**Product**
A robot that vacuums and mops floors, with a mains dock that charges it and empties its dust bin.

**Who and why**
For households with pets and hard floors or short carpet who want to handle dust every few weeks, not daily. A brand sells it online. It travels as a single parcel, and a robot that sticks, tangles or fails to dock comes back.

**Volume and maker**
- 60,000 a year.
- The maker is a household-appliance firm with its own moulding shop. Assembly is by hand with power screwdrivers, without fitting or adjusting.

**Robot**
- Goes under furniture with 110 mm free, and turns within 380 mm, flexible parts aside.
- Not over 3.5 kg dry.
- Drives at 0.25 m/s, crosses 12 mm door sills and stops at stairs.
- Maps rooms and cleans in lanes, also in the dark.
- Cleans corners to within 30 mm.
- Suction of 3,500 Pa.
- Holds 200 ml of dust and 300 ml of water.
- Runs 100 minutes on a charge and recharges within 5 hours.

**Dock**
- Within 210 mm wide, 210 mm deep and 450 mm high.
- Stores 1.2 l of dust and releases no cloud when emptied.
- 220 V, with a two-pole 10 A plug to CEI 23-50.
- Robot and dock together not over 7 kg.

**Use and environment**
- Indoors, 5 to 40 °C, with hair, grit and wet floors.
- Five one-hour runs a week for three years.
- Whatever clogs with hair or dust comes out by hand, without tools.

**Safety and transport**
- IEC 60335-1 and 60335-2-2.
- Packed, it survives drops from 0.8 m.

The designer's answer:

**What sills, stairs and corners demand**

With a full tank the robot weighs 2.94 + 0.3 = 3.24 kg, or 32 N. If the two drive wheels carry all of it, each takes 16 N. A 70 mm wheel meets a 12 mm sill 26.4 mm ahead of its axle, so climbing takes 16 N × 26.4 mm = 0.42 N·m per wheel. That sizes the drive.

At a stair the robot must stop before its front roller drops. When it trails, the front floor sensors lead that roller by 18.5 mm. From 0.3 m/s this asks for 0.3² / (2 × 0.0185) = 2.4 m/s², a friction of 0.25, with little time to react.

**A round body and an upright dock**

A round body of 335 mm turns on the spot beside a wall. A square-fronted one reaches corners better, but at 335 mm square it needs 474 mm to turn, against 380. The round one leaves 69 mm of each corner untouched, so bristles must reach there.

The bin sits at the rear and its emptying port looks backward. A port in the floor would need a ramp. One that reaches only to the wheel axles adds 132 mm to a tower 173 mm deep, which is too much for 210. The robot therefore backs against an upright tower. Its mop, at a radius of 171, clears the tower's hollow front of 173 by 2 mm.

**Seeing in the dark under 110 mm**

A camera needs light. A scanner behind the front window sees only ahead. A scanner in a turret sees all round, past four thin posts, for 18 mm of height: the deck lies at 82 and the cap ends at 100. The beam leaves at 87, which is 3 mm above the rim's crest. The wheel wells, bin and fan lie below it.

**Wheels that follow the floor**

Fixed wheels lose grip when a sill lifts the nose. Each wheel therefore hangs on its own gearcase, which swings 21° and lets it drop 25 mm. A spring of about 12 N, acting 50 mm from the pivot, presses the wheel down with 12 × 50 / 68 = 9 N.

Three stages of 12 to 46 teeth give 56 to 1. The motor's 5,600 rpm become 99 rpm, and the working speed of 82 rpm is 0.30 m/s. The drive is rated at 0.2 N·m, with 0.5 peak against the 0.42 needed. At the peak the last mesh carries 0.5 / 0.0161 = 31 N, about 39 MPa at the root of the 12-tooth acetal pinion (3.8 mm of face, form factor 0.3). At rated torque it is 16 MPa. The first and last meshes pair acetal with nylon, which wears little; the middle one is acetal on acetal, in grease. The axle's ball bearing sits 8.5 mm from the tyre's middle, so the overhang is short.

The bumper's lower edge, the caster's fork, the brush guard and the mop plate all slope, to lead a sill under the body.

**Moving dust to the bin**

A brush roller 156 mm long lies between the wheels. Its frame swings on pins and floats about 5 mm upward, and a folded silicone bellows joins it to the bin. Bristle drag of 3 N at 19 mm is 0.06 N·m; at 1,200 rpm that is 7.5 W from a 12 W motor.

Two side brushes with 76 mm arms feed it. A single brush would leave the corner on the other side. Each needs 0.03 N·m at 150 rpm, or 0.5 W, from a 1.5 W gear motor.

The blower turns a 52 mm impeller at 28,000 rpm, 76 m/s at the rim, and is rated at 4,000 Pa. It draws through a pleated filter in the bin and blows out on the left.

**Water behind the axle**

The tank shares the bin, so one pull brings out dust, water and mop. Its plan of about 75 cm² and depth of about 40 mm give 0.3 l. That weight lies behind the axle and can tip the robot back, so a small tail roller waits 0.7 mm above the floor.

**A tower stacked, not spread**

Motor housing (110 mm), bag (89 mm) and riser (32 mm) side by side need 231 mm before any walls. Stacked, they fit in 183. Dust runs through a channel in the base, up the riser and into a bag over the motor. After the seal's 24 × 21 mm bore nothing is narrower, so what leaves the robot should reach the bag. A bagless cup would save the refills but releases dust when tipped out.

The 900 W motor draws 900 / 220 = 4.1 A through a fused 10 A relay. A lid switch and a bag switch in series block it. At an estimated 17 kPa, still to be tested, suction presses the lid's 0.022 m² down with 370 N. This helps its gasket, and ribs 10 mm deep stiffen it; whether lid and chamber bear it has to be worked out.

**Meeting in the dock**

Infrared beacons guide the robot back. Two sprung pins, 125 mm apart, touch plates 18 mm wide, so a few millimetres of sideways error don't stop the charging. The dust seal's face is only 3.6 mm wide and allows less, so docking has to be tested. Pins and foam seal push back with about 6 N. The tower's 29 N holds on its feet at a friction of 0.21.

**Material and tools**

At 60,000 a year and about 50 s a shot, one cavity per large piece runs some 830 hours. Injection moulding suits nearly every hard piece. It asks for even walls of 2 to 2.9 mm, draft, and hollow posts. ABS serves for shells and chassis. The tower's shells and base are flame-retardant ABS and the motor housing flame-retardant polypropylene, since mains runs there. Windows are polycarbonate. The brush core has one section throughout and is extruded. Gaskets are die-cut foam.

Motors, blower, scanner, pump, cells, bearings and filter are bought.

**Leads**

Plugs stand round the edge of the main board, above the battery. Leads have slack at the wheel arms and the brush frame, and a loop lets the pack out to be unplugged. Most sockets that carry different rails differ in series or pin count, but those of the charging and side-brush leads, at 20 and 14.4 V, are alike. So are those of pump and speaker, and in the tower those of pins and relay, and of light and lid switch. One of each pair needs another socket before release. Mains stays in the tower.

**Building and opening it**

Wheel arms, brush module and bin are built aside. They drop into the chassis from above or slide in from behind; then come boards, top shell and bumper. In the tower, three screws through the bag chamber's floor clamp the chamber and both shells to the motor housing, which stands on the base.

The bag lifts out by its card. The filter lies under the bin's lid. The brush guard, mop plate and side brushes unsnap.

**Check against the brief**

- **Size:** met. The robot is 100 mm high (limit 110) and turns in 342 mm (380). The dock is 183 × 183 × 398 mm with its cord bush (210 × 210 × 450).
- **Mass:** met, at 2.94 kg (limit 3.5) and an estimated 5.94 kg together (7).
- **Speed:** met on floor it has crossed before, at 0.30 m/s; missed on new floor and near known edges, where it is held to 0.1 m/s. Either the floor sensors must lead the front roller by more, or the buyer must agree to this; that is still to be asked.
- **Sills:** to be tested. The torque suffices, but a wheel climbing unaided needs a friction of 1.15, so the tyre's lugs must hook the edge. If they slip, the wheels must grow.
- **Stairs:** to be tested. No sensor looks down at the rear, so the robot may reverse only over floor it has just covered. On floor it hasn't crossed yet, which the scanner can't tell from a stairwell, and near known edges the controller holds it to 0.1 m/s, which cuts the braking distance to a ninth. The first run through a home is therefore slow.
- **Mapping in the dark:** to be tested.
- **Corners:** to be tested. With the bumper touching both walls, 167.5 × √2 − 139.4 − 76 = 21 mm are left; 30 mm holds only within 6 mm of each wall.
- **Short carpet:** to be tested. The wet mop pad can't lift, so it needs a lift, or an owner who unsnaps it first; the buyer must choose.
- **Suction:** 4,000 Pa at the blower; at the floor to be tested.
- **Run time:** missed at full suction. The pack holds 3.5 Ah, and 4.4 A empties it in 48 minutes. Full suction for 100 minutes would take 4.4 × 1.67 = 7.3 Ah, 2.1 times what the pack holds, and the bay is full. 100 minutes needs a quiet mode that averages 3.5 × 14.4 / 1.67 = 30 W. Even without the blower, 63 − 30 = 33 W remain, of which the roller takes some 12, so both must slow and share 30 − 21 = 9 W; whether they clean with that has to be tested. Four cells of 2.6 Ah would allow 22 W and leave them only 1 W. In the quiet mode suction falls below 3,500 Pa. Would the buyer accept that?
- **Recharge:** 3.5 Ah / 1 A = 3.5 hours plus the taper; to be tested. At 0.74 A it would be 4.7 hours before the taper. At an efficiency of 0.9 the charger draws 16.8 / 0.9 = 19 W of the dock supply's 24.
- **Dust:** met, about 250 ml in the bin (200 asked) and 1.4 l in the bag (1.2), or 5.6 full bins. At five runs a week a bag lasts three weeks only if a run brings in no more than 93 ml; to be tested.
- **Water:** 300 ml only when brim-full; to be tested.
- **Emptying without a cloud:** to be tested.
- **Service by hand:** met for bag, filter, roller, mop and side brushes; missed for the tower's dust channel (four screws), the exhaust filter under the motor, and the caster, tail roller and drive wheels, which are pressed or screwed in. A screw would tie each side brush to a tool, so it snaps on: the shaft's 5 mm square narrows to 4.3, and the hub's soft wall of 2.9 mm gives 0.36 mm, or 13%, to let it off. Whether a snagged cable pulls it off too has to be tested. The others must also open or come out by hand, with the motor, its leads and everything else on mains still out of reach. Catches and a seal for the channel's cover, a way to the exhaust filter that leaves the motor shut in, and hand-released seats for caster, tail roller and wheels have to be worked out; the model that follows doesn't have them.
- **Life:** 780 hours, to be tested. The brushed motors are one likely limit, the pack another: it must give 780 × 4.4 / 3.5 = 980 full charges at full suction, or some 470 in the quiet mode, and such cells often fade after 300 to 500. Longer-lived cells or a spare pack must be settled.
- **Mains:** voltage and plug met.
- **Heat, damp, hair, grit, safety standards and drops:** to be tested. The 0.94 kg motor is the worst load in a drop, and the single parcel's packing isn't in the model yet.
- **Volume and assembly:** the tools cover 60,000 a year, and nothing needs adjusting, but the bin's cover and the bumper's window need a welder, and pins and bearings a press, besides the screwdrivers. Glue is needed too; may the maker use all three? Cost is not worked out.

One more open point: the front feet stand 39 mm behind the tower's front, as far forward as the docked robot lets them. Pressing hard on the lid's front edge can tip it. That edge lies 36 mm ahead of the feet and the tower's weight an estimated 55 mm behind them, so it takes 29 × 55 / 36 = 44 N. With the feet 14 mm further back, 29 × 41 / 50 = 24 N would do. The push the tower withstands has to be tested; if it is too little, the base needs ballast, for which 1.06 kg is left.

The run time, the pack's life, the speed on new floor, the mop on carpet, the sockets that are alike, the rest of the cleaning without tools and the means of assembly must be settled before the design is released.

design.py (build123d, millimetres) builds the pieces and their assembly, and ends with product, the parts list, where each made piece names the folder of its shop programs. Its other words: bodies: what moves as one, the first standing still; joins: how the copies of a body hold; joints: a tree, each at 0 in the pose drawn; stops: copies that meet at the end of a range; couples: gears, screws, belts and cables; followers: pushed along until they touch; springs: their two ends; cables: drawn only; order: each copy with the way it comes from, and how far; show: about six seconds of the product at work; bends: pressed aside as the other moves; limbs: a latch, tab or flap that bends as part of its piece; yearly: how many are made in a year; spec: the ratings, loads, sizes and flows of such a product; drives: what moves each axis; tools: tool points with their payload. Part 1 of 5:

FILE: design.py
"""Robot vacuum with scanner and mop, docked at its emptying tower. The robot faces -y; its left is +x."""

from functools import cache
from math import acos, atan2, cos, degrees, dist, hypot, radians, sin, sqrt, tan

from build123d import *


# ---- Mouldings and screws
WALL, THIN, RIB = 2.5, 2.0, 1.4
DRAFT, DEEP, SHUT_OFF = 1.0, 0.55, 4.0  # degrees: usual, on deep walls, and on edges where the mould's halves shut on each other
FILLET, WEB_FILLET, ROOT = 1.0, 0.8, 0.5  # inside corners: between walls, where thinner webs join them, and at the roots of low ribs
PILOT, CLEAR, BOSS = 2.3, 3.3, 6.2  # thread-forming screw 2.9
SMALL_PILOT, SMALL_CLEAR, SMALL_BOSS = 1.75, 2.6, 4.8  # thread-forming screw 2.2
POST = 10.6  # foot of a hollow post
GATE_SINK = 0.6  # room for a gate's vestige, at faces that run or fit

# ---- Robot body
BODY_R, SKIN_R, SHOULDER_R = 167.5, 166.5, 165.0
FLOOR_Z, SEAM_Z, SHOULDER_Z, CREST_Z = 10.0, 18.0, 70.0, 84.0
FLOOR_TOP = FLOOR_Z + WALL
CREST_R = (154.0, 157.0)
PLATE_Z, PLATE_R = 76.0, 148.5
DECK_R, DECK_Z = 140.5, 82.0
DECK_PEGS = [(-90, -40), (100, 20)]
GAP, GAP_BEVEL = 7.0, 1.8  # between the bumper's ends and the top shell
GRILLE_ANGLE, GRILLE_Z, GRILLE_SIZE = 22.0, 43.0, (78.0, 30.0)
GRILLE_PITCH, GRILLE_HOLE = (4.0, 4.4), 2.2
SHELL_POSTS = [(s * x, y) for x, y in ((66, -114), (152, 18), (92, 122)) for s in (1, -1)]
SHELL_POST_Z = 62.0

# ---- Bumper
BUMPER_TRAVEL, BUMPER_LIP_R, BUMPER_LIP_Z = 4.0, 146.0, PLATE_Z + 0.4
WINDOW_Z, WINDOW_END, WINDOW_CORNER, WINDOW_LAP = (39.0, 69.0), -12.0, 11.0, 3.0
WINDOW_BARS = (225, 315)
RUB_Z, RUB_END = (24.0, 35.0), -9.0
STRIP_SCREW_R, STRIP_SCREW_ANGLES, STRIP_BOSS_Z = 161.4, (186, 217, 246, 294, 323, 354), 27.0
NOSE_R = 157.2  # the chassis' front, about the centre of the pushed bumper
TONGUE_X, TONGUE_ROOT_X, TAB_Y, TAB_TOP = (28.0, 56.0), 43.0, (-135.0, -132.5), 25.0
BUMPER_SPRING_X, BUMPER_SPRING_Z, BUMPER_SEAT_Y = 33.5, 19.5, -114.5
FLAG_X, BUMPER_SWITCH_Y, BUMPER_SWITCH_Z = 46.0, -111.0, 18.0
END_GUIDE_X, END_GUIDE_Y = (153.5, 161.0), (-8.0, 3.0)  # ledges of the chassis, under which the strip's ends slide
CHIN = 3.5  # the strip's lower edge slopes back by this much, and lifts the nose over a sill of 14

# ---- Keys, turret and scanner
KEY_Y, KEY_D, BEZEL_W = (-120.0, -78.0), 21.0, 28.0
KEY_MID, KEY_TRAVEL = sum(KEY_Y) / 2, 0.4
KEY_FLANGE = (PLATE_Z + 2 * KEY_TRAVEL, DECK_Z - 3.4)  # floats on its switch, clear of bezel and shell
KEY_BOARD_Z, KEY_BOARD = 67.0, (36.0, 54.0)
KEY_BOARD_HOLES = [(13, 10), (-13, -10)]
BOARD_T = 1.6
SCANNER_Y, HEIGHT = 65.0, 100.0
CAP_FLATS, CAP_CORNERS, CAP_R, FOOT_D, CAP_BORE = 71.0, 78.0, 17.0, 75.0, 61.6
CAP_GATE = (22.5, 22.5)  # on the foot's spigot
SLOT_Z, CAP_SCREW_R, TURRET_SEAT_Z = (84.0, 90.0), 33.2, PLATE_Z - 1.8
SCANNER_FEET, SCANNER_Z = [(s * 36, SCANNER_Y + y) for s in (1, -1) for y in (-26, 26)], 67.0
SCANNER_MOTOR = -57.0

# ---- Gears, module 0.7; teeth, pins and journals run in a plastic-safe PAO-lithium grease
MODULE, SHIFT, BACKLASH = 0.7, 0.3, 0.14
PINION_TEETH, WHEEL_TEETH, ROLLER_TEETH = 12, 46, 32
STAGE = MODULE * (PINION_TEETH + WHEEL_TEETH) / 2
ROLLER_STAGE = MODULE * (PINION_TEETH + ROLLER_TEETH) / 2
PINION_W, GEAR_W = 4.7, 3.5
MOTOR_D, MOTOR_L, MOTOR_HOLES, MOTOR_EDGE = 24.4, 31.0, 17.0, 0.8  # 370 frame

# ---- Wheel modules. Places on the arm are (y, z) from the axle, depths run outward from the gearcase's back
WHEEL_D, WHEEL_W, WHEEL_X, HUB_D, LUGS = 70.0, 18.0, 114.0, 60.0, 20
AXLE_Z = WHEEL_D / 2
CASE_X, CASE_DEPTH, CASE_R, LOBE_R = 124.5, 16.5, 19.6, 14.8
GEAR_2, GEAR_1, MOTOR_ANGLE = (-STAGE, 0), (-2 * STAGE, 0), 115.0
MOTOR_AT = (GEAR_1[0] + STAGE * cos(radians(MOTOR_ANGLE)), STAGE * sin(radians(MOTOR_ANGLE)))
OUTPUT_DEPTH, GEAR_2_DEPTH, GEAR_1_DEPTH, MOTOR_DEPTH, BEARING_DEPTH, AXLE_END = 2.7, 2.5, 7.0, 8.0, -4.5, -13.5
CASE_SCREWS, CASE_LUG_ROOTS = [(-22, 21.2), (19, 9.5), (-60.2, -7.2)], [(-22, 0), (0, 0), GEAR_1]
GEAR_PINS = [(GEAR_1, 1.4), (GEAR_2, 0.0)]
PIVOT, SLEEVE, WHEEL_DROP = (-68.0, -13.0), (-20.0, 3.0), 21.0
SPRING_PEG, SPRING_X, SPRING_END = (-38.0, 33.5), 134.0, (35.5, 60.0)  # the end is (y, z) on the housing
MUDGUARD_R, MUDGUARD_ARC, MUDGUARD_DEPTH = (36.8, 38.6), (133.0, 212.0), -21.0
KERB_Z, HOUSING_X, HOUSING_FRONT = 20.0, (100.0, 127.7), -24.0
HOUSING_FEET = [(95.0, 30.0), (SPRING_X, 29.0)]
DROP_SWITCH, PLUNGER_TOP = (112.0, -49.0), 7.5

# ---- Caster and side brushes
CASTER_Y, CASTER_TRAIL, CASTER_D, CASTER_W, WELL_R, WELL_Z = -130.0, 6.0, 20.0, 14.0, 20.5, 27.0
BRUSH_AT, BRUSH_REACH, BRUSH_ANGLE = (94.0, -103.0), 76.0, 32.0
TUFT_ROOT, ARM_END, TUFT_Z = 17.0, 26.0, 6.5
SIDE_CAN, SIDE_EARS, SIDE_MOTOR_Z = (0.0, 19.0), [(14.5, 9.0), (-14.5, -9.0)], 17.0

# ---- Roller
ROLLER_Y, ROLLER_D, ROLLER_X, CORE_D = -20.0, 38.0, (-68.0, 88.0), 20.0
ROLLER_Z = ROLLER_D / 2
CHAMBER_R, CHAMBER_X, GUARD_X, GUARD_Z = 20.4, (-69.0, 93.0), (-68.8, 98.6), (4.5, 6.7)
FRAME_PIVOT, FRAME_ARM_X, FRAME_ARM_Z, FRAME_SAG, FRAME_FLOAT = (-53.0, 20.0), 50.0, FLOOR_TOP + 0.8, 1.5, 8.5
FRAME_LUG_X, CROSS_RIB_Y, CROSS_RIB_Z = 41.0, (13.0, 14.7), 17.0
TRAIN_ANGLE = 65.0
ROLLER_IDLER = (ROLLER_Y + ROLLER_STAGE * cos(radians(TRAIN_ANGLE)), ROLLER_Z + ROLLER_STAGE * sin(radians(TRAIN_ANGLE)))
ROLLER_MOTOR = (ROLLER_IDLER[0] + STAGE * cos(radians(TRAIN_ANGLE)), ROLLER_IDLER[1] + STAGE * sin(radians(TRAIN_ANGLE)))
GEARBOX_X, GEARBOX_DEPTH, GEARBOX_SCREWS = CHAMBER_X[0] - WALL, 13.6, [(-28.0, 46.5), (9.0, 44.0)]
RAMP_TIP, RAMP_NOTCH = (-55.0, FLOOR_Z + 0.6), (FRAME_ARM_X - 8, FRAME_ARM_X + 8)  # the guard's front edge slopes up into the floor
T_NECK, T_FOOT, T_ROOT_R, CORE_BORE = 2.2, (4.4, 1.8), 6.6, 9.6
CATCHES, CATCH_Z, CATCH_W, CATCH_ROOT = [(-28, -1), (28, -1), (-50, 1), (62, 1)], 19.0, 10.0, 8.6
DUCT_W, DUCT_Z, DUCT_END = 60.0, (23.5, 36.3), 6.5
NECK, NECK_Y, BELLOWS_END, FOLD = 3.0, (19.0, 20.8), 22.4, 5.0

# ---- Battery, boards and sensors
BATTERY, BATTERY_Y, LEDGE_Z = (136.0, 38.0, 20.4), -82.5, 13.4  # 2 x 2 cells of 18.6 x 65.2 with tabs, protection board and sleeve
BATTERY_TOP, BATTERY_PLAY, BATTERY_PLUG_X, BATTERY_PAD_X = LEDGE_Z + 0.2 + BATTERY[2], 1.0, 28.0, 52.0
BATTERY_ROOF = BATTERY_TOP + 2  # two foam pads of 3 hold the pack on the cover's ribs
BATTERY_SCREWS = [(s * (BATTERY[0] / 2 + 8), BATTERY_Y + y) for s in (1, -1) for y in (-15, 15)]
MAIN_BOARD, MAIN_BOARD_Y, MAIN_BOARD_Z = (144.0, 66.0), -74.0, 46.0
MAIN_BOARD_HOLES = [(s * 52, y) for s in (1, -1) for y in (-19, 8)]
CLIFFS = [(s * x, y, 90 + s * (a - 90)) for x, y, a in ((33, -142.5, 13), (122, -82, 55)) for s in (1, -1)]  # the first pair leads the caster's roller by 18
CLIFF_SIZE, CLIFF_EAR = (13.0, 6.0), -10.0
PLUGS = {"battery": (26, -27, 0), "keys": (-18, -28, 0), "front": (2, -28, 0), "fan": (56, 28, 180), "pump": (44, 28, 180), "charge": (34, 28, 180),
         "scanner": (20, 28, 180), "dock": (-30, 28, 180), "roller": (-46, 28, 180), "speaker": (-57, 28, 180),
         "left wheel": (67, 17, 90), "left brush": (67, 2, 90), "left sensors": (67, -16, 90),
         "right wheel": (-67, 17, 270), "right brush": (-67, 2, 270), "right sensors": (-67, -16, 270)}  # x, y and turn on the main board
KEY_PLUG, LIGHT_PLUG = (-11.0, 10.0), (0.0, 0.0)
SERIES = {"battery": "VH", "fan": "XH", "roller": "XH", "supply": "XH", "pump": "ZH", "speaker": "ZH", "scanner": "ZH", "light": "ZH", "lid": "ZH"}
STATION_PLUGS = {"supply": (-19, 11), "pins": (-8.5, 11), "relay": (1, 11), "light": (10.5, 11), "lid": (20, 11)}
EYE_ANGLES, NOSE_ARC, NOSE_TOP = (217, 242, 270, 298, 323), (212, 116), 38.0
SPEAKER_AT, SPEAKER_EARS, SPEAKER_Z = (-118.0, 70.0), [(0, -18), (0, 18)], 20.0
CONTACT_ANGLE, CONTACT_Z, CONTACT_R, CONTACT_SCREW_R, CONTACT_T = 21.7, 67.0, 165.0, 155.5, 0.4
RECEIVER_AT = (0.0, 66.0)

# ---- Bin bay and fan
BAY_X, BAY_Y, BAY_TOP = 72.6, 23.6, 59.0
MOUTH_X, RELIEF_Y = 74.0, (99.0, 106.0)  # behind the fan's plenum the bay widens, and the outlet's gasket runs free
FLOOR_RIBS = [((74, 46.5), (160, 46.5), (1, -1)), ((138, 46.5), (138, 92), (1, -1)), ((74, 108), (126, 108), (1, -1)), ((74, 122), (112, 122), (1, -1)),
              ((74, 34), (85, 34), (1, -1)), ((152, 18), (165, 18), (1, -1)), ((99, 46.5), (99, 108), (-1,)), ((74, 76), (99, 76), (-1,)), ((127, 76), (147, 76), (1,))]
RIB_TOP = 31.0
ROOF_POSTS = [(s * 85, y) for s in (1, -1) for y in (34, 108)]
FAN_AT, FAN_D, FAN_Z, FAN_EARS = (106.0, 76.0), 60.0, 37.0, [(-19.0, -29.5), (-8.0, 34.0)]
PLENUM_R, PLENUM_TOP, OUTLET_Y, OUTLET_Z = 22.0, 33.0, (57.0, 83.0), 17.0
SPOUT_END, SPOUT_Y, SPOUT_H = 32.0, (-30.0, -12.0), 20.0
EXHAUST_ANGLE, EXHAUST_R = 19.5, 158.5

# ---- Bin, tank and mop
BIN_X, BIN_Y, BIN_R, BIN_Z = 72.2, 24.2, 165.2, (FLOOR_TOP, 56.4)
COVER_Z, DIRECTOR = 52.2, 0.3  # the cover's underside, and the ridge on it that melts in the weld
BIN_RIM = COVER_Z - DIRECTOR
DUST_X, DUST_Y, FUNNEL_X, EMPTY_X, FLAP_Y = -32.0, 94.0, 6.0, 39.5, 124.0
PUMP_BAY, PUMP_Y, PUMP_Z, NOZZLE_X, CLIP_X, CLIP_Y = (13.0, 117.0), 126.0, FLOOR_TOP + THIN + 4, 3.0, 8.6, 141.0
INTAKE_Y, DRIP_Y, DRIP_X, RAIL_W, GROOVE = 110.0, 72.0, (20.0, 60.0), 11.4, (1.6, 1.2)
TAIL_Y, TAIL_D, TAIL_W, TAIL_Z = 155.0, 11.0, 13.5, 6.2
FILTER_X, FILTER_Y, PLEATS = (40.0, 64.6), (27.0, 84.5), 21
PORT_X, PORT_Z, PORT_SIZE = 54.0, 27.0, (23.0, 20.0)
LID_AXIS, LID_R, LID_OPEN, LID_CATCH_X = (91.3, BIN_Z[1]), 2.1, 110.0, 17.0
HUMP_Y = LID_AXIS[0] + THIN * tan(radians(LID_OPEN / 2))  # the open lid leans on it
LATCH_Y, LATCH_Z, LATCH_TRAVEL, GRIP_W, GRIP_Z = 155.0, 30.0, 3.0, 21.0, 36.0
FILL_AT, FILL_TAB, PUMP_STUDS, PUMP_LEAVES, LEAF_Z = (-50.0, 112.0), (12.0, 26.0), [(5, 138), (-5, 138)], [(5, 118), (-5, 118)], 66.0
MOP_R, MOP_Y, MOP_T, MOP_PEGS, MOP_RAMP = 171.0, 60.0, 4.0, [(-52, 92), (26, 134)], (135.0, 7.5)
CLIP_W = 7.0  # at the root

# ---- Tower
TOWER_X, TOWER_Y, TOWER_CORNER, BOW_R = 91.5, (132.5, 305.5), 28.0, 195.0
TOWER_FOOT, BAND_Z, RIM_Z, TOWER_H = 1.5, (216.0, 220.0), 393.5, 398.0
BAND_MID = sum(BAND_Z) / 2
SHELL_WALL, CHAMBER_WALL = 2.9, 2.9
PANEL_TOP, PANEL_BACK, PANEL_R, PANEL_CORNER, PANEL_NOTCH_R = 118.0, 201.0, 173.0, 19.0, 10.0
LIGHT_BEZEL, LIGHT_BAR, NOTCH = (52.0, 14.0), (34.0, 2.6), (41.0, 6.5)
LIGHT_BOARD, LIGHT_BOARD_Y, LIGHT_SCREW_X = (50.0, 11.0), 145.3, 21.0
PIN_D, PIN_TRAVEL, PIN_CUP = 9.0, 1.5, 18.0
PIN_X = (CONTACT_R + PIN_D / 2) * sin(radians(CONTACT_ANGLE))
PIN_Y = (CONTACT_R + PIN_D / 2) * cos(radians(CONTACT_ANGLE))
PIN_FLANGE_Y, UPRIGHT_Y, PANEL_SCREW_Z = 172.0, (186.0, 189.4), 83.0
BASE_Z, TOWER_DECK_Z, FLANGE_Z = 6.0, 190.0, 389.0
BASE_TOP = BASE_Z + WALL
FEET = [(-79.5, 172), (-68, 286), (66, 292), (79.5, 172)]  # the front pair as far forward as panel and channel cover allow
CHANNEL_W, CHANNEL_Y, CHANNEL_TOP = 38.0, (173.5, 281.0), 42.0
CHANNEL_SCREWS = [(29.5, 198), (29.5, 255), (78.5, 200), (78.5, 255)]
RISER_AT, RISER_D, RISER_TOP, INLET_Z = (PORT_X, 260.0), 32.0, 322.0, 345.0
NOOK, NOOK_TOP, CHAMBER_Y = (30.5, 229.0), 372.0, (147.5, 292.6)
BLOWER_AT, CAN_D, CAN_Z = (-20.0, 243.0), 110.0, (68.0, 140.0, TOWER_DECK_Z - WALL)
CAN_POST_R, CAN_POST_ANGLES, CAN_EAR_R, CAN_EAR_ANGLES = 44.0, (90, 210, 330), 59.5, (45, 135, 225, 315)
CHAMBER_SCREW_R, CHAMBER_SCREW_ANGLES = 42.5, (60, 180, 300)
CHAMBER_GATE = (BLOWER_AT[0], BLOWER_AT[1] - 31)
HINGE, HINGE_X, KNUCKLE_R, LID_SWING = (297.4, 387.5), 38.0, 3.5, 110.0
STATION_BOARD, STATION_BOARD_AT, STATION_BOARD_Z = (68.0, 32.0), (-12.0, 196.0), 44.0
STATION_BOARD_HOLES = [(-29.5, -11.5), (29.5, -11.5), (-29.5, 11.5), (29.5, 11.5)]
SUPPLY_AT, SUPPLY_EARS, RELAY_AT, RELAY_EARS = (-36.0, 253.0), [(-37, 0), (37, 0)], (16.0, 256.0), [(0, -21), (0, 21)]
VENT_X, VENT_Z, VENTS, CORD_AT, CORD_TAB = (-52.0, 28.0), 22.0, 7, (48.0, 24.0), 11.0
BEACON_X, BEACON_Z, BEACON_Y, BEACON_PEG_X = 8.0, STATION_BOARD_Z + BOARD_T + 15, 188.5, 19.0  # the lamps' pitch, axis and tips
MAGNET_AT, MAGNET_D, REED_X = (-22.0, 159.0), 10.0, -31.0  # over one end of the reed
KEEPER_Y, KEEPER_Z, TOWER_CATCH_W = 143.8, 382.2, 10.0


# ======== Sketches and features

ADD, CUT, KEEP = Mode.ADD, Mode.SUBTRACT, Mode.INTERSECT
ALONG = {"z": Plane.XY, "x": Plane.YZ, "y": Plane.XZ}  # sketches read (x, y), (y, z) and (x, z)


def lean(height, angle=DEEP):
    return height * tan(radians(angle))


def polar(r, angle, about=(0, 0)):
    return (about[0] + r * cos(radians(angle)), about[1] + r * sin(radians(angle)))


def about(centre, offsets, side=1):
    return [(side * centre[0] + x, centre[1] + y) for x, y in offsets]


def both(*places):
    """The places on the left, and their twins on the right."""
    return [(s * x, y) for s in (1, -1) for x, y in places]


def circles(d, *places):
    with BuildSketch() as s:
        with Locations(*(places or [(0, 0)])):
            Circle(d / 2)
    return s.sketch


def rects(w, h, *places, r=0.0, angle=0.0):
    with BuildSketch() as s:
        with Locations(*(places or [(0, 0)])):
            RectangleRounded(w, h, r, rotation=angle) if r else Rectangle(w, h, rotation=angle)
    return s.sketch


def span(x0, x1, y0, y1, r=0.0):
    return rects(abs(x1 - x0), abs(y1 - y0), ((x0 + x1) / 2, (y0 + y1) / 2), r=r)


def pair(x0, x1, y0, y1, r=0.0):
    return span(x0, x1, y0, y1, r) + span(-x0, -x1, y0, y1, r)


def slot(a, b, d):
    with BuildSketch() as s:
        with Locations(((a[0] + b[0]) / 2, (a[1] + b[1]) / 2)):
            SlotCenterToCenter(hypot(b[0] - a[0], b[1] - a[1]), d, rotation=degrees(atan2(b[1] - a[1], b[0] - a[0])))
    return s.sketch


def outline(*points):
    """A closed outline. A point of four numbers is an arc through the first two to the last two."""
    with BuildSketch() as s:
        with BuildLine():
            last = points[0]
            for p in (*points[1:], points[0]):
                if len(p) == 4:
                    ThreePointArc(last, p[:2], p[2:])
                elif hypot(p[0] - last[0], p[1] - last[1]) > 1e-6:
                    Line(last, p)
                last = p[-2:]
        make_face()
    return s.sketch


def rounded(sketch, r, where=lambda v: True):
    with BuildSketch() as s:
        add(sketch)
        fillet([v for v in s.vertices() if where(v)], r)
    return s.sketch


def vertex_at(x, y):
    return lambda v: dist((abs(v.X), v.Y), (x, y)) < 0.01


def grown(sketch, by):
    with BuildSketch() as s:
        add(sketch)
        offset(amount=by, kind=Kind.INTERSECTION)
    return s.sketch


def merged(*sketches):
    with BuildSketch() as s:
        for sketch in sketches:
            add(sketch)
    return s.sketch


def prism(sketch, a, b, draft=0.0, axis="z"):
    """The sketch, lying at a on the axis, extruded to b; it narrows toward b by the draft."""
    start, end = (-a, -b) if axis == "y" else (a, b)
    solids = []
    for face in sketch.faces():
        with BuildPart() as p:
            extrude(face if face.normal_at().Z > 0 else -face, amount=abs(b - a), taper=draft)
        solids.append(ALONG[axis].offset(start) * (p.part if end > start else p.part.mirror(Plane.XY)))
    return Part([solid for part in solids for solid in part.solids()])


def lathed(profile, start=0.0, arc=360.0, at=(0, 0)):
    """The profile (radius, height) revolved about z."""
    with BuildPart() as p:
        revolve(Plane.XZ * profile, Axis.Z, arc)
    return p.part.moved(Location((*at, 0), start))


def pad(sketch, a, b, draft=DRAFT, axis="z"):
    add(prism(sketch, a, b, draft, axis))


def pocket(sketch, a, b, draft=DRAFT, axis="z"):
    add(prism(sketch, a, b, draft, axis), mode=CUT)


def level(shape, z):
    """The edges that lie at a height."""
    return shape.edges().filter_by(lambda e: all(abs((e @ t).Z - z) < 0.001 for t in (0, 0.5, 1)))


def starts_at(z):
    return lambda e: abs(min((e @ 0).Z, (e @ 1).Z) - z) < 0.001


def inside_corners(part, where=lambda e: True):
    """The edges at which two faces meet in a notch."""
    sides = {}
    for face in part.faces():
        for edge in face.edges().filter_by(where):
            sides.setdefault(edge, []).append(face.normal_at(edge @ 0.5))
    return [e for e, n in sides.items() if n[0].dot(n[-1]) < 0.95 and part.is_inside(e @ 0.5 + (n[0] - n[-1]) * 0.05)]


def blunt(solid, mouth, r):
    """The solid with all its edges rounded, but for those at one end."""
    with BuildPart() as p:
        add(solid)
        fillet(p.edges() - level(p.part, mouth), r)
    return p.part


def room(sketch, a, b, r=FILLET, draft=DRAFT):
    """A pocket whose walls and floor meet in a radius."""
    add(blunt(prism(sketch, a, b, draft), a, r), mode=CUT)


def flared(solid, foot, r):
    """A wall, rib or post with a radius toward the face that it stands on."""
    ground = prism(rects(1000, 1000), foot, foot + (1 if solid.center().Z < foot else -1))
    with BuildPart() as p:
        add([solid, ground])
        fillet(inside_corners(p.part, lambda e: abs(e.center().Z - foot) < 0.001), r)
        add(ground, mode=CUT)
    return p.part


def rib(sketch, a, b, r=ROOT, draft=DRAFT):
    add(flared(prism(sketch, a, b, draft), a, r))


def holes(d, places, a, b, axis="z"):
    pocket(circles(d, *places), a, b, 0, axis)


def pilots(d, places, mouth, end, axis="z"):
    """Holes for thread-forming screws, drafted from the mouth."""
    pocket(circles(d, *places), mouth, end, 0.7, axis)


def lead_in(d, at, mouth, inward, axis="z"):
    """A chamfer of 0.5 at a bore's mouth."""
    pocket(circles(d + 0.6, at), mouth, mouth + 0.6 * inward, 30, axis)


def posts(places, foot, top, crown, hole):
    """Posts on a floor, cored from below up to a crown that has the screw's hole."""
    pad(circles(POST, *places), foot + 1, top, 0.65)
    pocket(circles(POST - 2 * 1.6, *places), foot, top - crown, 0.65)
    pilots(hole, places, top, top - crown)


def twin(part, plane=Plane.YZ):
    with BuildPart() as p:
        add(part)
        mirror(about=plane, mode=Mode.REPLACE)
    return p.part


def teeth(count):
    """Involute teeth at 20 degrees, the first on +x. Pinions are shifted out, wheels in."""
    shift = SHIFT if count == PINION_TEETH else -SHIFT
    pitch = MODULE * count / 2
    base, root, tip = pitch * cos(radians(20)), pitch + MODULE * (shift - 1.25), pitch + MODULE * (shift + 1)
    involute = lambda r: degrees(tan(acos(base / r)) - acos(base / r))
    middle = 90 / count + degrees((shift * MODULE * tan(radians(20)) - BACKLASH / 4) / pitch) + involute(pitch)
    start = max(base, root)
    flank = lambda r, k, side: polar(r, 360 * k / count + side * (middle - involute(max(r, base))))
    points = []
    for k in range(count):
        points += [flank(root, k, -1), flank(start, k, -1), (*flank((start + tip) / 2, k, -1), *flank(tip, k, -1))]
        points += [flank(tip, k, 1), (*flank((start + tip) / 2, k, 1), *flank(start, k, 1)), flank(root, k, 1)]
    return outline(*points)


# ======== The robot's skin

def skin_r(z):
    return SKIN_R + (SHOULDER_R - SKIN_R) * (z - SEAM_Z) / (SHOULDER_Z - SEAM_Z)


def skin_cone(inset):
    """All that lies inside the side wall's outer face, less the inset."""
    return lathed(outline((0, 0), (skin_r(0) - inset, 0), (skin_r(SHOULDER_Z) - inset, SHOULDER_Z), (0, SHOULDER_Z)), 90)


RIM_OUTSIDE = [(SKIN_R, SEAM_Z), (SHOULDER_R, SHOULDER_Z), (162.7, 78.1, CREST_R[1], CREST_Z), (CREST_R[0], CREST_Z)]
RIM_INSIDE = [(156.2, CREST_Z - WALL), (160.8, 77.0, SHOULDER_R - WALL, SHOULDER_Z), (SKIN_R - WALL, SEAM_Z)]
COVE = (150.2, 79.0, 143.0, PLATE_Z)


@cache
def shell_body():
    """The top shell before it is hollowed."""
    with BuildPart() as p:
        add(lathed(outline((0, SEAM_Z), *RIM_OUTSIDE, COVE, (0, PLATE_Z)), 0, 180))
        add(prism(span(-200, 200, GAP, 200), SEAM_Z, CREST_Z, DEEP), mode=KEEP)
        # its ends are bevelled toward the gaps
        section, y = outline((100, 0), (skin_r(0), 0), *RIM_OUTSIDE[1:-1], (100, CREST_Z)), GAP + GAP_BEVEL
        bevel = prism(span(PLATE_R - 10, 200, SEAM_Z - 1, 100), y, GAP - 0.2, 0, "y") - prism(section, y, GAP - 0.2, 45, "y")
        add([bevel, twin(bevel)], mode=CUT)
    return p.part


@cache
def shell_room():
    return lathed(outline((0, SEAM_Z), (0, PLATE_Z - WALL), (143.5, PLATE_Z - WALL), (151.6, 77.3, 155.3, CREST_Z - WALL), *RIM_INSIDE), 270)


def grille_y(u):
    """Where a place on the wall lies, that far behind the grille's middle."""
    return SKIN_R * sin(radians(GRILLE_ANGLE) + u / SKIN_R)


def grille_field():
    half, r = GRILLE_SIZE[0] / 2, GRILLE_SIZE[1] / 2
    return slot((grille_y(-half) + r, GRILLE_Z), (grille_y(half) - r + 1, GRILLE_Z), GRILLE_SIZE[1])


def grille_holes():
    """Staggered holes in a field with round ends; those at its edge are smaller."""
    half, high = GRILLE_SIZE[0] / 2, GRILLE_SIZE[1] / 2
    spots = [(i * GRILLE_PITCH[0], (j + i % 2 / 2) * GRILLE_PITCH[1]) for i in range(-9, 10) for j in range(-4, 4)]
    margin = lambda u, v: high - hypot(max(abs(u) - half + high, 0), v)
    inner = [(grille_y(u), GRILLE_Z + v) for u, v in spots if margin(u, v) >= 5]
    edge = [(grille_y(u), GRILLE_Z + v) for u, v in spots if 2.2 <= margin(u, v) < 5]
    return circles(GRILLE_HOLE, *inner) + circles(0.7 * GRILLE_HOLE, *edge)


def rear_windows():
    """The receiver's window, and for each contact a recess that backs its face, under a slit for its foot."""
    plan = rects(18.8, 10, *both((contact_places(CONTACT_R - WALL / 2)[0][0], CONTACT_Z)), r=0.5) + rects(14, 6, RECEIVER_AT, r=2.9)
    back = prism(span(150, CONTACT_R - CONTACT_T, -13, 13), CONTACT_Z - 6, CONTACT_Z + 3.2)
    return prism(plan, 140, 200, 0, "y").cut(shell_room(), *[Rot(Z=90 + s * CONTACT_ANGLE) * back for s in (1, -1)])


def bin_mouth():
    return prism(span(-MOUTH_X - 0.2, MOUTH_X + 0.2, 130, 200), SEAM_Z, BAY_TOP, DEEP) - shell_room()


def between_end_walls():
    """The opening under the plate; its edges lean, as the mould's halves shut along them."""
    under = PLATE_Z - WALL
    return prism(outline(*both((PLATE_R, under)), *both((PLATE_R + lean(under - SEAM_Z, SHUT_OFF), SEAM_Z))[::-1]), -200, GAP + 4, 0, "y")


def contact_places(r):
    return [polar(r, 90 + s * CONTACT_ANGLE) for s in (-1, 1)]


def cap_screws():
    return [polar(CAP_SCREW_R, a, (0, SCANNER_Y)) for a in range(0, 360, 90)]


def make_top_shell():
    under = PLATE_Z - WALL
    with BuildPart() as p:
        add(shell_body())
        add(shell_room(), mode=CUT)
        pad(circles(2 * PLATE_R) & span(-200, 200, -200, GAP + 1), under, PLATE_Z, 0)
        # walls that close the gaps behind the bumper
        add((prism(pair(PLATE_R - 10, 170, 0, GAP + 2.8), CREST_Z, SEAM_Z, DEEP) - between_end_walls()) & shell_room() & shell_body())
        # bosses for chassis, contacts and key board
        add(prism(circles(BOSS + 0.4, *SHELL_POSTS), CREST_Z, SHELL_POST_Z, DEEP) & shell_room())
        add(prism(circles(SMALL_BOSS + 0.4, *contact_places(CONTACT_SCREW_R)), CREST_Z, CONTACT_Z + 4.4, DEEP) & shell_room())
        key_bosses = about((0, KEY_MID), KEY_BOARD_HOLES)
        pad(circles(SMALL_BOSS, *key_bosses), under, KEY_BOARD_Z + BOARD_T)
        pilots(PILOT, SHELL_POSTS[:2], SHELL_POST_Z, under + 0.5)
        pilots(PILOT, SHELL_POSTS[2:], SHELL_POST_Z, PLATE_Z + 1)
        pilots(SMALL_PILOT, contact_places(CONTACT_SCREW_R), CONTACT_Z + 4.4, CREST_Z - 4)
        pilots(SMALL_PILOT, key_bosses, KEY_BOARD_Z + BOARD_T, under + 1.2)
        pocket(circles(57, (0, SCANNER_Y)) + circles(SMALL_CLEAR, *cap_screws()) + circles(9, *[(0, y) for y in KEY_Y])
               + circles(4, (0, KEY_MID)) + circles(4.3, *DECK_PEGS), under, PLATE_Z, 0)
        holes(4.8, cap_screws(), under, TURRET_SEAT_Z)
        pocket(circles(3.6, *about((0, SCANNER_Y), [CAP_GATE])), PLATE_Z, PLATE_Z - GATE_SINK, 30)  # room for the turret cap's gate
        # mouth of the bin bay, windows of the contacts and of the docking receiver
        add([bin_mouth(), rear_windows()], mode=CUT)
        # grilles: the fan blows out on the left, the speaker sounds on the right. All holes run along x, with one slide a side
        add(prism(grille_field(), -170, 170, 0, "x") - skin_cone(0.3), mode=CUT)
        for s in (1, -1):
            pocket(grille_holes(), s * 170, s * 115, 0, "x")
    return p.part


def key_stadium(width):
    return slot((0, KEY_Y[0]), (0, KEY_Y[1]), width)


def make_deck():
    under = DECK_Z - WALL
    with BuildPart() as p:
        add(lathed(outline((0, DECK_Z), (DECK_R - 1.6, DECK_Z), (DECK_R - 0.6, DECK_Z - 0.45, DECK_R - 0.1, DECK_Z - 1.5), (DECK_R, PLATE_Z),
                           (DECK_R - WALL, PLATE_Z), (DECK_R - WALL - 0.2, under), (0, under)), 90))
        # ribs that carry the tape, and two locating pegs
        pad(merged(pair(50, 50 + RIB, -122, 122), pair(110, 110 + RIB, -76, 76), rects(250, RIB, (0, -52)), rects(258, RIB, (0, 8))), under, PLATE_Z)
        pad(circles(4, *DECK_PEGS), under, PLATE_Z - WALL)
        pocket(circles(2 * CAP_SCREW_R + SMALL_BOSS + 0.6, (0, SCANNER_Y)) + key_stadium(BEZEL_W + 0.2), under, DECK_Z, 0)
    return p.part


def make_key_bezel():
    under = DECK_Z - WALL
    with BuildPart() as p:
        pad(key_stadium(BEZEL_W + 3), PLATE_Z, under)
        pad(key_stadium(BEZEL_W), under, DECK_Z, 0)
        pocket(key_stadium(BEZEL_W - 1.4), DECK_Z, DECK_Z - 1.1, 50)
        pocket(key_stadium(BEZEL_W - 2), PLATE_Z, DECK_Z - 3, DRAFT)
        pocket(circles(KEY_D + 0.5, *[(0, y) for y in KEY_Y]) + circles(1.6, (0, KEY_MID)), PLATE_Z, DECK_Z, 0)
    return p.part


def make_key():
    top, r = DECK_Z - 0.4, KEY_D / 2
    with BuildPart() as p:
        add(lathed(outline((0, top - 0.3), (r - 1.6, top - 0.3), (r - 1.3, top), (r - 0.4, top), (r - 0.1, top - 0.4), (r, KEY_FLANGE[1]), (r + 1.4, KEY_FLANGE[1]),
                           (r + 1.4, KEY_FLANGE[0]), (r - 1.2, KEY_FLANGE[0]), (r - 1.4, top - 2), (0, top - 2))))
        # the stem grips the switch's plunger
        pad(circles(6), top - 2, PLATE_Z - 3)
        holes(3.45, [(0, 0)], PLATE_Z - 3, top - 2)
    return p.part


def squircle(inset):
    """The turret's plan: four bowed sides and round corners."""
    half, c = CAP_FLATS / 2, (CAP_CORNERS / 2 - CAP_R) / sqrt(2)
    u = (2 * c * c - (half - CAP_R) ** 2) / (2 * (half - CAP_R - c))
    with BuildSketch() as s:
        Rectangle(2 * CAP_CORNERS, 2 * CAP_CORNERS)
        for a in range(0, 360, 90):
            with Locations(Location(polar(u, a), a)):
                Circle(half + u - inset, mode=KEEP)
        fillet(s.vertices(), CAP_R - inset)
    return s.sketch


def make_turret_cap():
    bore, ledge = CAP_BORE / 2, SLOT_Z[1] + THIN
    screws = [(x, y - SCANNER_Y) for x, y in cap_screws()]
    with BuildPart() as p:
        pad(squircle(0), SLOT_Z[1] - 0.3, HEIGHT - 1.3, 1.5)
        pad(squircle(lean(9, 1.5)), HEIGHT - 1.3, HEIGHT - 0.6, 45)
        pocket(squircle(2.4), HEIGHT, ledge)
        add(lathed(outline((bore - 1, SLOT_Z[1] - 0.3), (bore + 15, SLOT_Z[1] + 0.4), (bore + 15, SLOT_Z[0]), (bore - 1, SLOT_Z[0]))), mode=CUT)
        add(lathed(outline((bore - 1, PLATE_Z), (bore + 1.8, PLATE_Z), (bore + 2, DECK_Z), (FOOT_D / 2, DECK_Z), (FOOT_D / 2 - 0.1, SLOT_Z[0] - 0.7),
                           (FOOT_D / 2 - 0.8, SLOT_Z[0] - 0.2), (bore - 1, SLOT_Z[0] + 0.1)), 45))
        add([Rot(Z=a) * prism(outline((bore - 0.3, -1.5), (bore + 4.3, -1.3), (bore + 4.3, 1.3), (bore - 0.3, 1.5)), DECK_Z + 1, ledge - 1) for a in range(0, 360, 90)])
        pad(circles(SMALL_BOSS, *screws), DECK_Z, PLATE_Z)
        pocket(circles(CAP_BORE + 0.4), ledge, PLATE_Z)
        pilots(SMALL_PILOT, screws, PLATE_Z, DECK_Z)
    return p.part


def make_turret_top():
    ledge = SLOT_Z[1] + THIN
    with BuildPart() as p:
        pad(squircle(2.7), ledge, HEIGHT - 1.8)
        pad(squircle(4.6), HEIGHT - 1.8, HEIGHT, 45)
        pocket(squircle(4.4), ledge, HEIGHT - 2.8)
    return p.part


def window_field(inset, depth):
    """The band of the side wall, that deep, which the window takes."""
    side = span(-200, WINDOW_END - inset, WINDOW_Z[0] + inset, WINDOW_Z[1] - inset, WINDOW_CORNER - inset)
    low, high = WINDOW_Z[0] + inset + 0.1, WINDOW_Z[1] - inset - 0.1
    edge = lambda z, way, d: (skin_r(z + way * lean(d, 10)) - d, z + way * lean(d, 10))  # bevelled
    band = lathed(outline(edge(low, 1, depth), edge(low, 1, -0.3), edge(high, -1, -0.3), edge(high, -1, depth)), 180, 180)
    return prism(side, -200, 200, 0, "x") & band


BUMPER_COVE = (150.9, 80.3, BUMPER_LIP_R, PLATE_Z + 2.2)


def make_bumper():
    lip = BUMPER_LIP_Z
    with BuildPart() as p:
        add(lathed(outline(*RIM_OUTSIDE, BUMPER_COVE, (BUMPER_LIP_R, lip), (BUMPER_LIP_R + 2, lip), (152.3, 78.4, 155.3, CREST_Z - WALL), *RIM_INSIDE), 180, 180))
        add(prism(span(-200, 200, -200, 0), CREST_Z, SEAM_Z, DEEP), mode=KEEP)
        rub = lathed(outline((SHOULDER_R, RUB_Z[0] - 1), (BODY_R, RUB_Z[0] - 1), (BODY_R - 0.3, RUB_Z[1] + 1), (SHOULDER_R, RUB_Z[1] + 1)), 180, 180)
        add(rub & prism(slot((-200, sum(RUB_Z) / 2), (RUB_END - 5.5, sum(RUB_Z) / 2), RUB_Z[1] - RUB_Z[0]), -200, 200, 0, "x"))
        add(window_field(0, WALL / 2), mode=CUT)
        add(window_field(WINDOW_LAP, 2 * WALL).cut(*[lathed(span(150, 170, SEAM_Z, SHOULDER_Z), a - 1, 2) for a in WINDOW_BARS]), mode=CUT)
        pocket(rects(6, 2 * GATE_SINK, (0, WINDOW_Z[1] - 0.2)), -BODY_R, WALL / 2 - SHOULDER_R, 0, "y")  # room for the window's gate
        # bosses for the strip, and over each a pad that closes on its lifter
        r = STRIP_SCREW_R
        boss = prism(slot((r, 0), (r + 6, 0), SMALL_BOSS + 0.2), STRIP_BOSS_Z, SEAM_Z, DRAFT) & prism(span(150, SHOULDER_R, -5, 5), SEAM_Z, STRIP_BOSS_Z)
        stop = prism(outline((r - 2.7, lip), (r + 0.4, lip), (r - 2.8, lip + 4.4)), -2.7, 2.7, 0, "y")
        add([Rot(Z=a) * part for a in STRIP_SCREW_ANGLES for part in (boss, stop)])
        pilots(SMALL_PILOT, [polar(r, a) for a in STRIP_SCREW_ANGLES], SEAM_Z, STRIP_BOSS_Z)
    return p.part


def make_bumper_window():
    with BuildPart() as p:
        add(window_field(0.15, WALL / 2))
        add(window_field(WINDOW_LAP + 0.25, WALL) - prism(rects(7.4, 100, *[(polar(SHOULDER_R - 1, a)[0], 50) for a in WINDOW_BARS]), -170, 0, 0, "y"))
        add(skin_cone(0), mode=KEEP)
    return p.part


def skirt_profile(*inside):
    """The dark band under the seam."""
    return outline((SKIN_R - 1.7, FLOOR_Z), (SKIN_R - 0.3, SEAM_Z), *inside)


def skirt_cone():
    """All that lies inside the dark band's outer face."""
    return lathed(skirt_profile((0, SEAM_Z), (0, FLOOR_Z)))


def chin(inset=0.0):
    """All that lies behind the slope, which runs out toward the sides."""
    r = SKIN_R - 1.7 - inset
    return lathed(outline((0, FLOOR_Z), (r, FLOOR_Z), (r + 12, FLOOR_Z + 12), (0, FLOOR_Z + 12)), 90, at=(0, CHIN))


def tongue_plan(grow, travel=0.0):
    """Each tongue passes outside a cliff sensor and turns in behind it."""
    end = TAB_Y[1] + 5.5 + travel + grow
    return pair(TONGUE_ROOT_X - grow, TONGUE_X[1] + grow, -160, end) + pair(TONGUE_X[0] - grow, TONGUE_X[1], TAB_Y[0] - 0.4 - grow, end)


def make_bumper_strip():
    screws, inner = [polar(STRIP_SCREW_R, a) for a in STRIP_SCREW_ANGLES], NOSE_R + 1
    with BuildPart() as p:
        add(lathed(skirt_profile((0, SEAM_Z), (0, FLOOR_Z)), 180, 180))
        hollow = outline((0, FLOOR_TOP), (SKIN_R - 3.5, FLOOR_TOP), (SKIN_R - 2.3, SEAM_Z), (0, SEAM_Z))
        add(lathed(rounded(hollow, FILLET, vertex_at(SKIN_R - 3.5, FLOOR_TOP)), 90) & chin(3), mode=CUT)
        pocket(circles(2 * inner).rotate(Axis.Z, 90), FLOOR_Z, SEAM_Z, 0)
        add(prism(span(-200, 200, -200, -0.6), FLOOR_Z, SEAM_Z, DRAFT), mode=KEEP)
        pocket(rects(8, 10, (0, -SKIN_R)), SEAM_Z, SEAM_Z - GATE_SINK, SHUT_OFF)  # room for the bumper's gate
        # bosses, and two tongues whose tabs run in the chassis and carry the switches' flags
        pad(circles(6.8, *screws), FLOOR_Z + 1, SEAM_Z)
        add(chin(), mode=KEEP)
        pad(tongue_plan(0) & circles(2 * inner + 1), FLOOR_Z, FLOOR_TOP, 0)
        rib(pair(TONGUE_X[0] + 1.5, TONGUE_X[1] - 1.5, *TAB_Y), FLOOR_TOP, TAB_TOP, 0.4, DEEP)
        pad(rects(1.8, 7, *both((FLAG_X, TAB_Y[1] + 2))), FLOOR_TOP, TAB_TOP, DEEP)
        pocket(circles(4.7, *screws), FLOOR_Z, SEAM_Z - WALL)
        holes(SMALL_CLEAR, screws, FLOOR_Z, SEAM_Z)
    return p.part


def brush_square():
    """The shaft's square end, with a neck on which the soft hub snaps."""
    return [prism(rects(5, 5), a, b, draft) for a, b, draft in ((SIDE_MOTOR_Z - 1.5, 12, 0), (12, 11, 20), (10, 11, 20), (10, 7.2, 0))]


def make_brush_hub():
    with BuildPart() as p:
        add(lathed(outline((0, 3), (8, 3), (11, TUFT_Z), (10.8, FLOOR_Z - 0.6), (5.5, FLOOR_Z - 0.6), (5.3, SIDE_MOTOR_Z - 2), (0, SIDE_MOTOR_Z - 2)), 60))
        arms = merged(*[rects(ARM_END - 7, 6.6, polar((ARM_END + 7) / 2, a), angle=a) for a in (0, 120, 240)])
        pad(arms, TUFT_Z, TUFT_Z + 2.5, 3)
        pad(arms, TUFT_Z, TUFT_Z - 2.5, 3)
        add([Rot(Z=a) * prism(rects(4, 2.4, (0, TUFT_Z)), TUFT_ROOT, ARM_END + 1, 0, "x") for a in (0, 120, 240)], mode=CUT)
        pocket(circles(18.4) - circles(11.4), FLOOR_Z - 0.6, 5, 3)
        # the shaft's socket, a recess that evens the wall under it, and a hole that lets the air out
        add(brush_square(), mode=CUT)
        holes(6.2, [(0, 0)], 3, 5.6)
        holes(1, [(0, 0)], 3, 8)
    return p.part


def make_bristle_tuft():
    """A bundle of nylon bristles that droops to the floor and fans out."""
    neck, knee = ARM_END + 1, 60.0
    with BuildPart() as p:
        pad(outline((TUFT_ROOT, TUFT_Z - 1.2), (neck, TUFT_Z - 1.2), (42, 1.7, knee, 0), (BRUSH_REACH, 0), (BRUSH_REACH, 1.8), (knee, 2.2),
                    (42, 4.1, neck, TUFT_Z + 1.2), (TUFT_ROOT, TUFT_Z + 1.2)), -8, 8, 0, "y")
        add(prism(outline((TUFT_ROOT, -2), (neck, -2), (BRUSH_REACH - 0.5, -7), (BRUSH_REACH, 0, BRUSH_REACH - 0.5, 7), (neck, 2), (TUFT_ROOT, 2)), 0, 10), mode=KEEP)
        pocket(merged(*[slot(polar(32, a, (7, 0)), polar(75, a, (7, 0)), 0.25) for a in (-3.8, -1.9, 0, 1.9, 3.8)]), -1, 10, 0)
    return p.part


def mop_plan(inset):
    return rounded(circles(2 * (MOP_R - inset)).rotate(Axis.Z, -90) & span(-200, 200, MOP_Y + inset, 200), 14 - inset)


def tail_window():
    return rects(TAIL_W + 8.5, TAIL_D + 3, (0, TAIL_Y), r=2)


def drips():
    return both(*[(x, DRIP_Y) for x in DRIP_X])


def make_mop_pad():
    with BuildPart() as p:
        pad(mop_plan(0) - tail_window(), 0, MOP_T, 0)
    return p.part


def clip_windows():
    """Open from below up to the barbs."""
    return prism(pair(CLIP_X - 1.2, CLIP_X + 1.7, CLIP_Y - CLIP_W / 2, CLIP_Y + CLIP_W / 2), MOP_T, BIN_Z[0] + THIN + 0.7, SHUT_OFF)


MOP_SLOPE = [(MOP_Y + 5 - MOP_RAMP[1], FLOOR_Z - 1), (MOP_Y + 5, MOP_T)]


def mop_ramp():
    """Leads a sill under the plate."""
    (tip, _), (root, _), rim = *MOP_SLOPE, FLOOR_Z - 0.4
    side = outline(*MOP_SLOPE, (root + 0.6, MOP_T), (root + 0.6, MOP_T + 1.8), (tip + 2.6, rim), (tip, rim))
    return prism(side, -150, 150, 0, "x") & prism(rects(2 * MOP_RAMP[0], 200), MOP_T, FLOOR_Z)

def make_mop_plate():
    top, x = MOP_T + THIN, CLIP_X
    with BuildPart() as p:
        pad(mop_plan(5), MOP_T, FLOOR_Z - 0.4)
        pocket(mop_plan(5 + THIN), FLOOR_Z, top)
        add(mop_ramp())
        # the water falls through four holes into a groove that spreads it over the pad
        pocket(slot((-142, DRIP_Y), (142, DRIP_Y), 2), MOP_T, MOP_T + 0.7, 0)
        # ribs, pegs and two clips with ramps both ways hold it under the tank
        pad(pair(58, 58 + RIB, 85, 146) + pair(34, 34 + RIB, 85, 154), top, BIN_Z[0])
        pad(circles(4, *MOP_PEGS), top, BIN_Z[0] + 4)
        pocket(tail_window() + circles(5, *drips()), MOP_T, top, 0)
        add(clip_windows(), mode=CUT)
        seat = BIN_Z[0] + THIN
        for s in (1, -1):
            clip = [(x - 1.5, MOP_T), (x - 0.15, MOP_T), (x - 0.05, seat - 0.1), (x + 0.75, seat + 0.7), (x + 0.75, seat + 1.1), (x - 0.4, seat + 3.1), (x - 1.3, seat + 3.1)]
            add(prism(outline(*[(s * u, v) for u, v in clip]), CLIP_Y - 5, CLIP_Y + 5, 0, "y") & prism(rects(40, CLIP_W, (0, CLIP_Y)), MOP_T, seat + 4, SHUT_OFF))
    return p.part


# ======== The tower's skin

def tower_plan(z, inset=0.0):
    """The tower's plan at a height: a bowed front, flat sides and back."""
    inset += lean(z)  # it tapers by the draft
    front = circles(2 * (BOW_R - inset)).rotate(Axis.Z, 90).moved(Pos(0, TOWER_Y[0] + BOW_R))
    return rounded(span(inset - TOWER_X, TOWER_X - inset, 0, TOWER_Y[1] - inset) & front, TOWER_CORNER - inset)


def tower_body(z0, z1, inset=0.0):
    return prism(tower_plan(z0, inset), z0, z1, DEEP)


def front_y(z):
    return TOWER_Y[0] + lean(z)


def light_bezel(play=0.0):
    half = (LIGHT_BEZEL[0] - LIGHT_BEZEL[1]) / 2
    return prism(slot((-half, BAND_MID), (half, BAND_MID), LIGHT_BEZEL[1] + 2 * play), TOWER_Y[0] - 20, TOWER_Y[0] + 12, 0, "y")


def panel_notch(play=0.0):
    """What the lower shell leaves open for the dark panel, seen from the side."""
    back, top = PANEL_BACK - play, PANEL_TOP - play
    side = outline((100, 0), (back + 0.6, 0), (back - 0.6, top), (100, top - 1.1 * bool(play)))
    return prism(rounded(side, PANEL_NOTCH_R, lambda v: v.X > 150 and v.Y > 50), -120, 120, 0, "x")


def cord_notch():
    return prism(rects(2 * CORD_TAB + 0.6, 40, (CORD_AT[0], TOWER_Y[1])), TOWER_FOOT, CORD_AT[1] + CORD_TAB + 0.2, DEEP)


def chamber_screws():
    return [polar(CHAMBER_SCREW_R, a, BLOWER_AT) for a in CHAMBER_SCREW_ANGLES]


def make_lower_shell():
    under = TOWER_DECK_Z - WALL
    with BuildPart() as p:
        add(tower_body(TOWER_FOOT, BAND_Z[0]))
        add(tower_body(TOWER_FOOT, under, SHELL_WALL), mode=CUT)
        pocket(tower_plan(BAND_Z[0], SHELL_WALL - 0.2), BAND_Z[0], TOWER_DECK_Z, DEEP)
        fillet(inside_corners(p.part), SHELL_WALL / 2)
        add([panel_notch(), light_bezel(0.15)], mode=CUT)
        # the deck's holes, its dimple under the chamber's gate, the exhaust vents, and a notch that passes over the cord's tab
        pocket(circles(50.6, BLOWER_AT) + circles(RISER_D + 2, RISER_AT) + circles(CLEAR, *chamber_screws()) + rects(16, 7, (0, 143), r=3), under, TOWER_DECK_Z, 0)
        pocket(circles(8, CHAMBER_GATE), TOWER_DECK_Z, TOWER_DECK_Z - GATE_SINK, 30)
        vents = [(sum(VENT_X) / 2 + u, VENT_Z + 6 * k) for u in (-19, 19) for k in range(VENTS)]
        pocket(rects(34, 3, *vents, r=1.4), TOWER_Y[1] - 6, TOWER_Y[1], 0, "y")
        add(cord_notch(), mode=CUT)
    return p.part


def make_band():
    with BuildPart() as p:
        for end in BAND_Z:
            pad(tower_plan(BAND_MID, -0.3), BAND_MID, end, 12)
        bezel = prism(tower_plan(BAND_MID, -0.3), BAND_MID, BAND_MID + 8, 1.5) + prism(tower_plan(BAND_MID, -0.3), BAND_MID, BAND_MID - 8, 1.5)
        add(bezel & light_bezel() - prism(tower_plan(BAND_MID, SHELL_WALL + 1), BAND_MID - 9, BAND_MID + 9))
        pocket(rects(8, 12, (0, TOWER_Y[1])), BAND_Z[1], BAND_Z[1] - GATE_SINK, SHUT_OFF)  # room for the upper shell's gate
        # lips that locate both shells
        for way in (1, -1):
            pad(tower_plan(BAND_MID, SHELL_WALL + 0.15), BAND_MID, BAND_MID + way * 7.5)
        for way in (1, -1):
            pocket(tower_plan(BAND_MID, SHELL_WALL + 1.5), BAND_MID + way * 7.5, BAND_MID)
        pocket(light_bar(0.1), TOWER_Y[0], TOWER_Y[0] + 12, 0, "y")
    return p.part


def light_bar(play=0.0):
    half = (LIGHT_BAR[0] - LIGHT_BAR[1]) / 2
    return slot((-half, BAND_MID), (half, BAND_MID), LIGHT_BAR[1] + 2 * play)


def make_light_guide():
    back, screws = LIGHT_BOARD_Y - 3.4, both((LIGHT_SCREW_X, BAND_MID))
    with BuildPart() as p:
        pad(rects(LIGHT_BOARD[0], 8, (0, BAND_MID), r=3), back, TOWER_Y[0], DEEP, "y")
        add(prism(tower_plan(BAND_MID, SHELL_WALL + 1.65), BAND_MID - 5, BAND_MID + 5), mode=KEEP)
        add(prism(light_bar(), back, TOWER_Y[0], DEEP, "y") & prism(tower_plan(BAND_MID, -0.3), BAND_MID - 5, BAND_MID + 5))
        pad(circles(SMALL_BOSS, *screws), back, LIGHT_BOARD_Y, DRAFT, "y")
        holes(SMALL_PILOT, screws, TOWER_Y[0], LIGHT_BOARD_Y, "y")
    return p.part


def hinge_notch():
    return span(-HINGE_X - 12.6, HINGE_X + 12.6, HINGE[0] - KNUCKLE_R - 0.4, TOWER_Y[1])


def hinge_pockets():
    """Room for the lid's rear edge, and deeper for its knuckles."""
    knuckles = hinge_notch() - span(12.4 - HINGE_X, HINGE_X - 12.4, 0, 400)
    return prism(grown(hinge_notch(), 0.5), RIM_Z, HINGE[1] - 2.2, SHUT_OFF) + prism(grown(knuckles, 0.5), RIM_Z, HINGE[1] - 5.6, SHUT_OFF)


def make_upper_shell():
    face, half = front_y(RIM_Z), NOTCH[0] / 2
    with BuildPart() as p:
        add(tower_body(BAND_Z[1], RIM_Z))
        add(tower_body(BAND_Z[1], FLANGE_Z, SHELL_WALL), mode=CUT)
        pocket(tower_plan(RIM_Z, 1.3), RIM_Z, FLANGE_Z)
        # finger notch under the lid
        add(prism(span(-half - THIN, half + THIN, face - 2, face + 5.6), RIM_Z - NOTCH[1] - THIN, RIM_Z) & tower_body(BAND_Z[1], RIM_Z, 1))
        scoop = prism(span(-half, half, RIM_Z - NOTCH[1], RIM_Z + 10, 5), face - 2, face + 5, 0, "y")
        add(scoop & prism(outline((face - 2, RIM_Z + 1), (face - 2, RIM_Z - 7), (face + 0.2, RIM_Z - 7), (face + 2.6, RIM_Z - 4, face + 3.6, RIM_Z + 1)), -25, 25, 0, "x"), mode=CUT)
        add(light_bezel(0.15), mode=CUT)
        # room for the lid to swing
        pocket(span(-100, 100, HINGE[0] - 2, TOWER_Y[1]), RIM_Z, FLANGE_Z + THIN)
        add(hinge_pockets(), mode=CUT)
    return p.part


def make_tower_lid():
    under, (y, z), r = RIM_Z + 0.3, HINGE, KNUCKLE_R
    with BuildPart() as p:
        add(tower_body(under, TOWER_H))
        with BuildPart(mode=CUT):
            loft([Pos(Z=TOWER_H - depth) * tower_plan(TOWER_H, inset) for inset, depth in ((0.9, -0.1), (5, 1.5), (12, 2.2))])
        # knuckles, stiffening ribs and the magnet's seat
        knuckle = outline((y - r - 0.1, under), (y - r, z - 0.1), (y, z - r, y + r, z - 0.1), (y + r + 0.1, under))
        cheeks = rects(2.8, 12, *both(*[(HINGE_X + u, y) for u in (-10.6, -5.7, 5.7, 10.6)]))
        add(prism(knuckle, -60, 60, 0, "x") & prism(cheeks, under, z - r - 1, DEEP))
        holes(3.2, [HINGE], -60, 60, "x")
        pad(rects(RIB, 127, *both((10, 221.5), (36, 221.5), (62, 221.5))), under, under - 10, DEEP)
        pad(rects(128, RIB, (0, 180), (0, 222), (0, 285)), under, under - 10, DEEP)
        pad(circles(MAGNET_D + 2.6, MAGNET_AT) - circles(MAGNET_D + 0.1, MAGNET_AT), under, under - 3, 0)
        # a catch with ramps both ways holds it on its gasket with about 13 N
        catch = [(0.15, under - KEEPER_Z), (0.2, 0.2), (-0.7, -0.7), (-0.7, -1.1), (0.5, -3.2), (1.5, -3.2), (1.7, under - KEEPER_Z)]
        add(prism(outline(*about((KEEPER_Y, KEEPER_Z), catch)), -10, 10, 0, "x") & prism(rects(TOWER_CATCH_W, 10, (0, KEEPER_Y)), under, KEEPER_Z - 4, DEEP))
    return p.part


def panel_plan(inset=0.0, back=PANEL_BACK + 2, splay=0.0):
    """The dark panel's plan: hollow for the robot, round at the corners, flush with the shell's sides."""
    flank = lambda y: (TOWER_X - inset - lean(back - y) + lean(y - PANEL_R - 5, splay), y)
    flanks = outline(*both(flank(back)), *both(flank(140))[::-1])
    return rounded(flanks - circles(2 * (PANEL_R + inset)), PANEL_CORNER - inset, lambda v: v.Y < 170)


@cache
def panel_body(inset=0.0):
    return prism(panel_plan(inset), 0, PANEL_TOP, DEEP)


def panel_room():
    """Behind the panel; its flanks thin toward their edges, so that the mould's halves shut at 3 degrees."""
    return prism(panel_plan(WALL - lean(20), PANEL_BACK + 20, 3 - DEEP), -20, PANEL_TOP + 20, DEEP)


MASK_Y = PANEL_R + WALL + 2.4


def beacon_pegs():
    return both((BEACON_PEG_X, BEACON_Z))
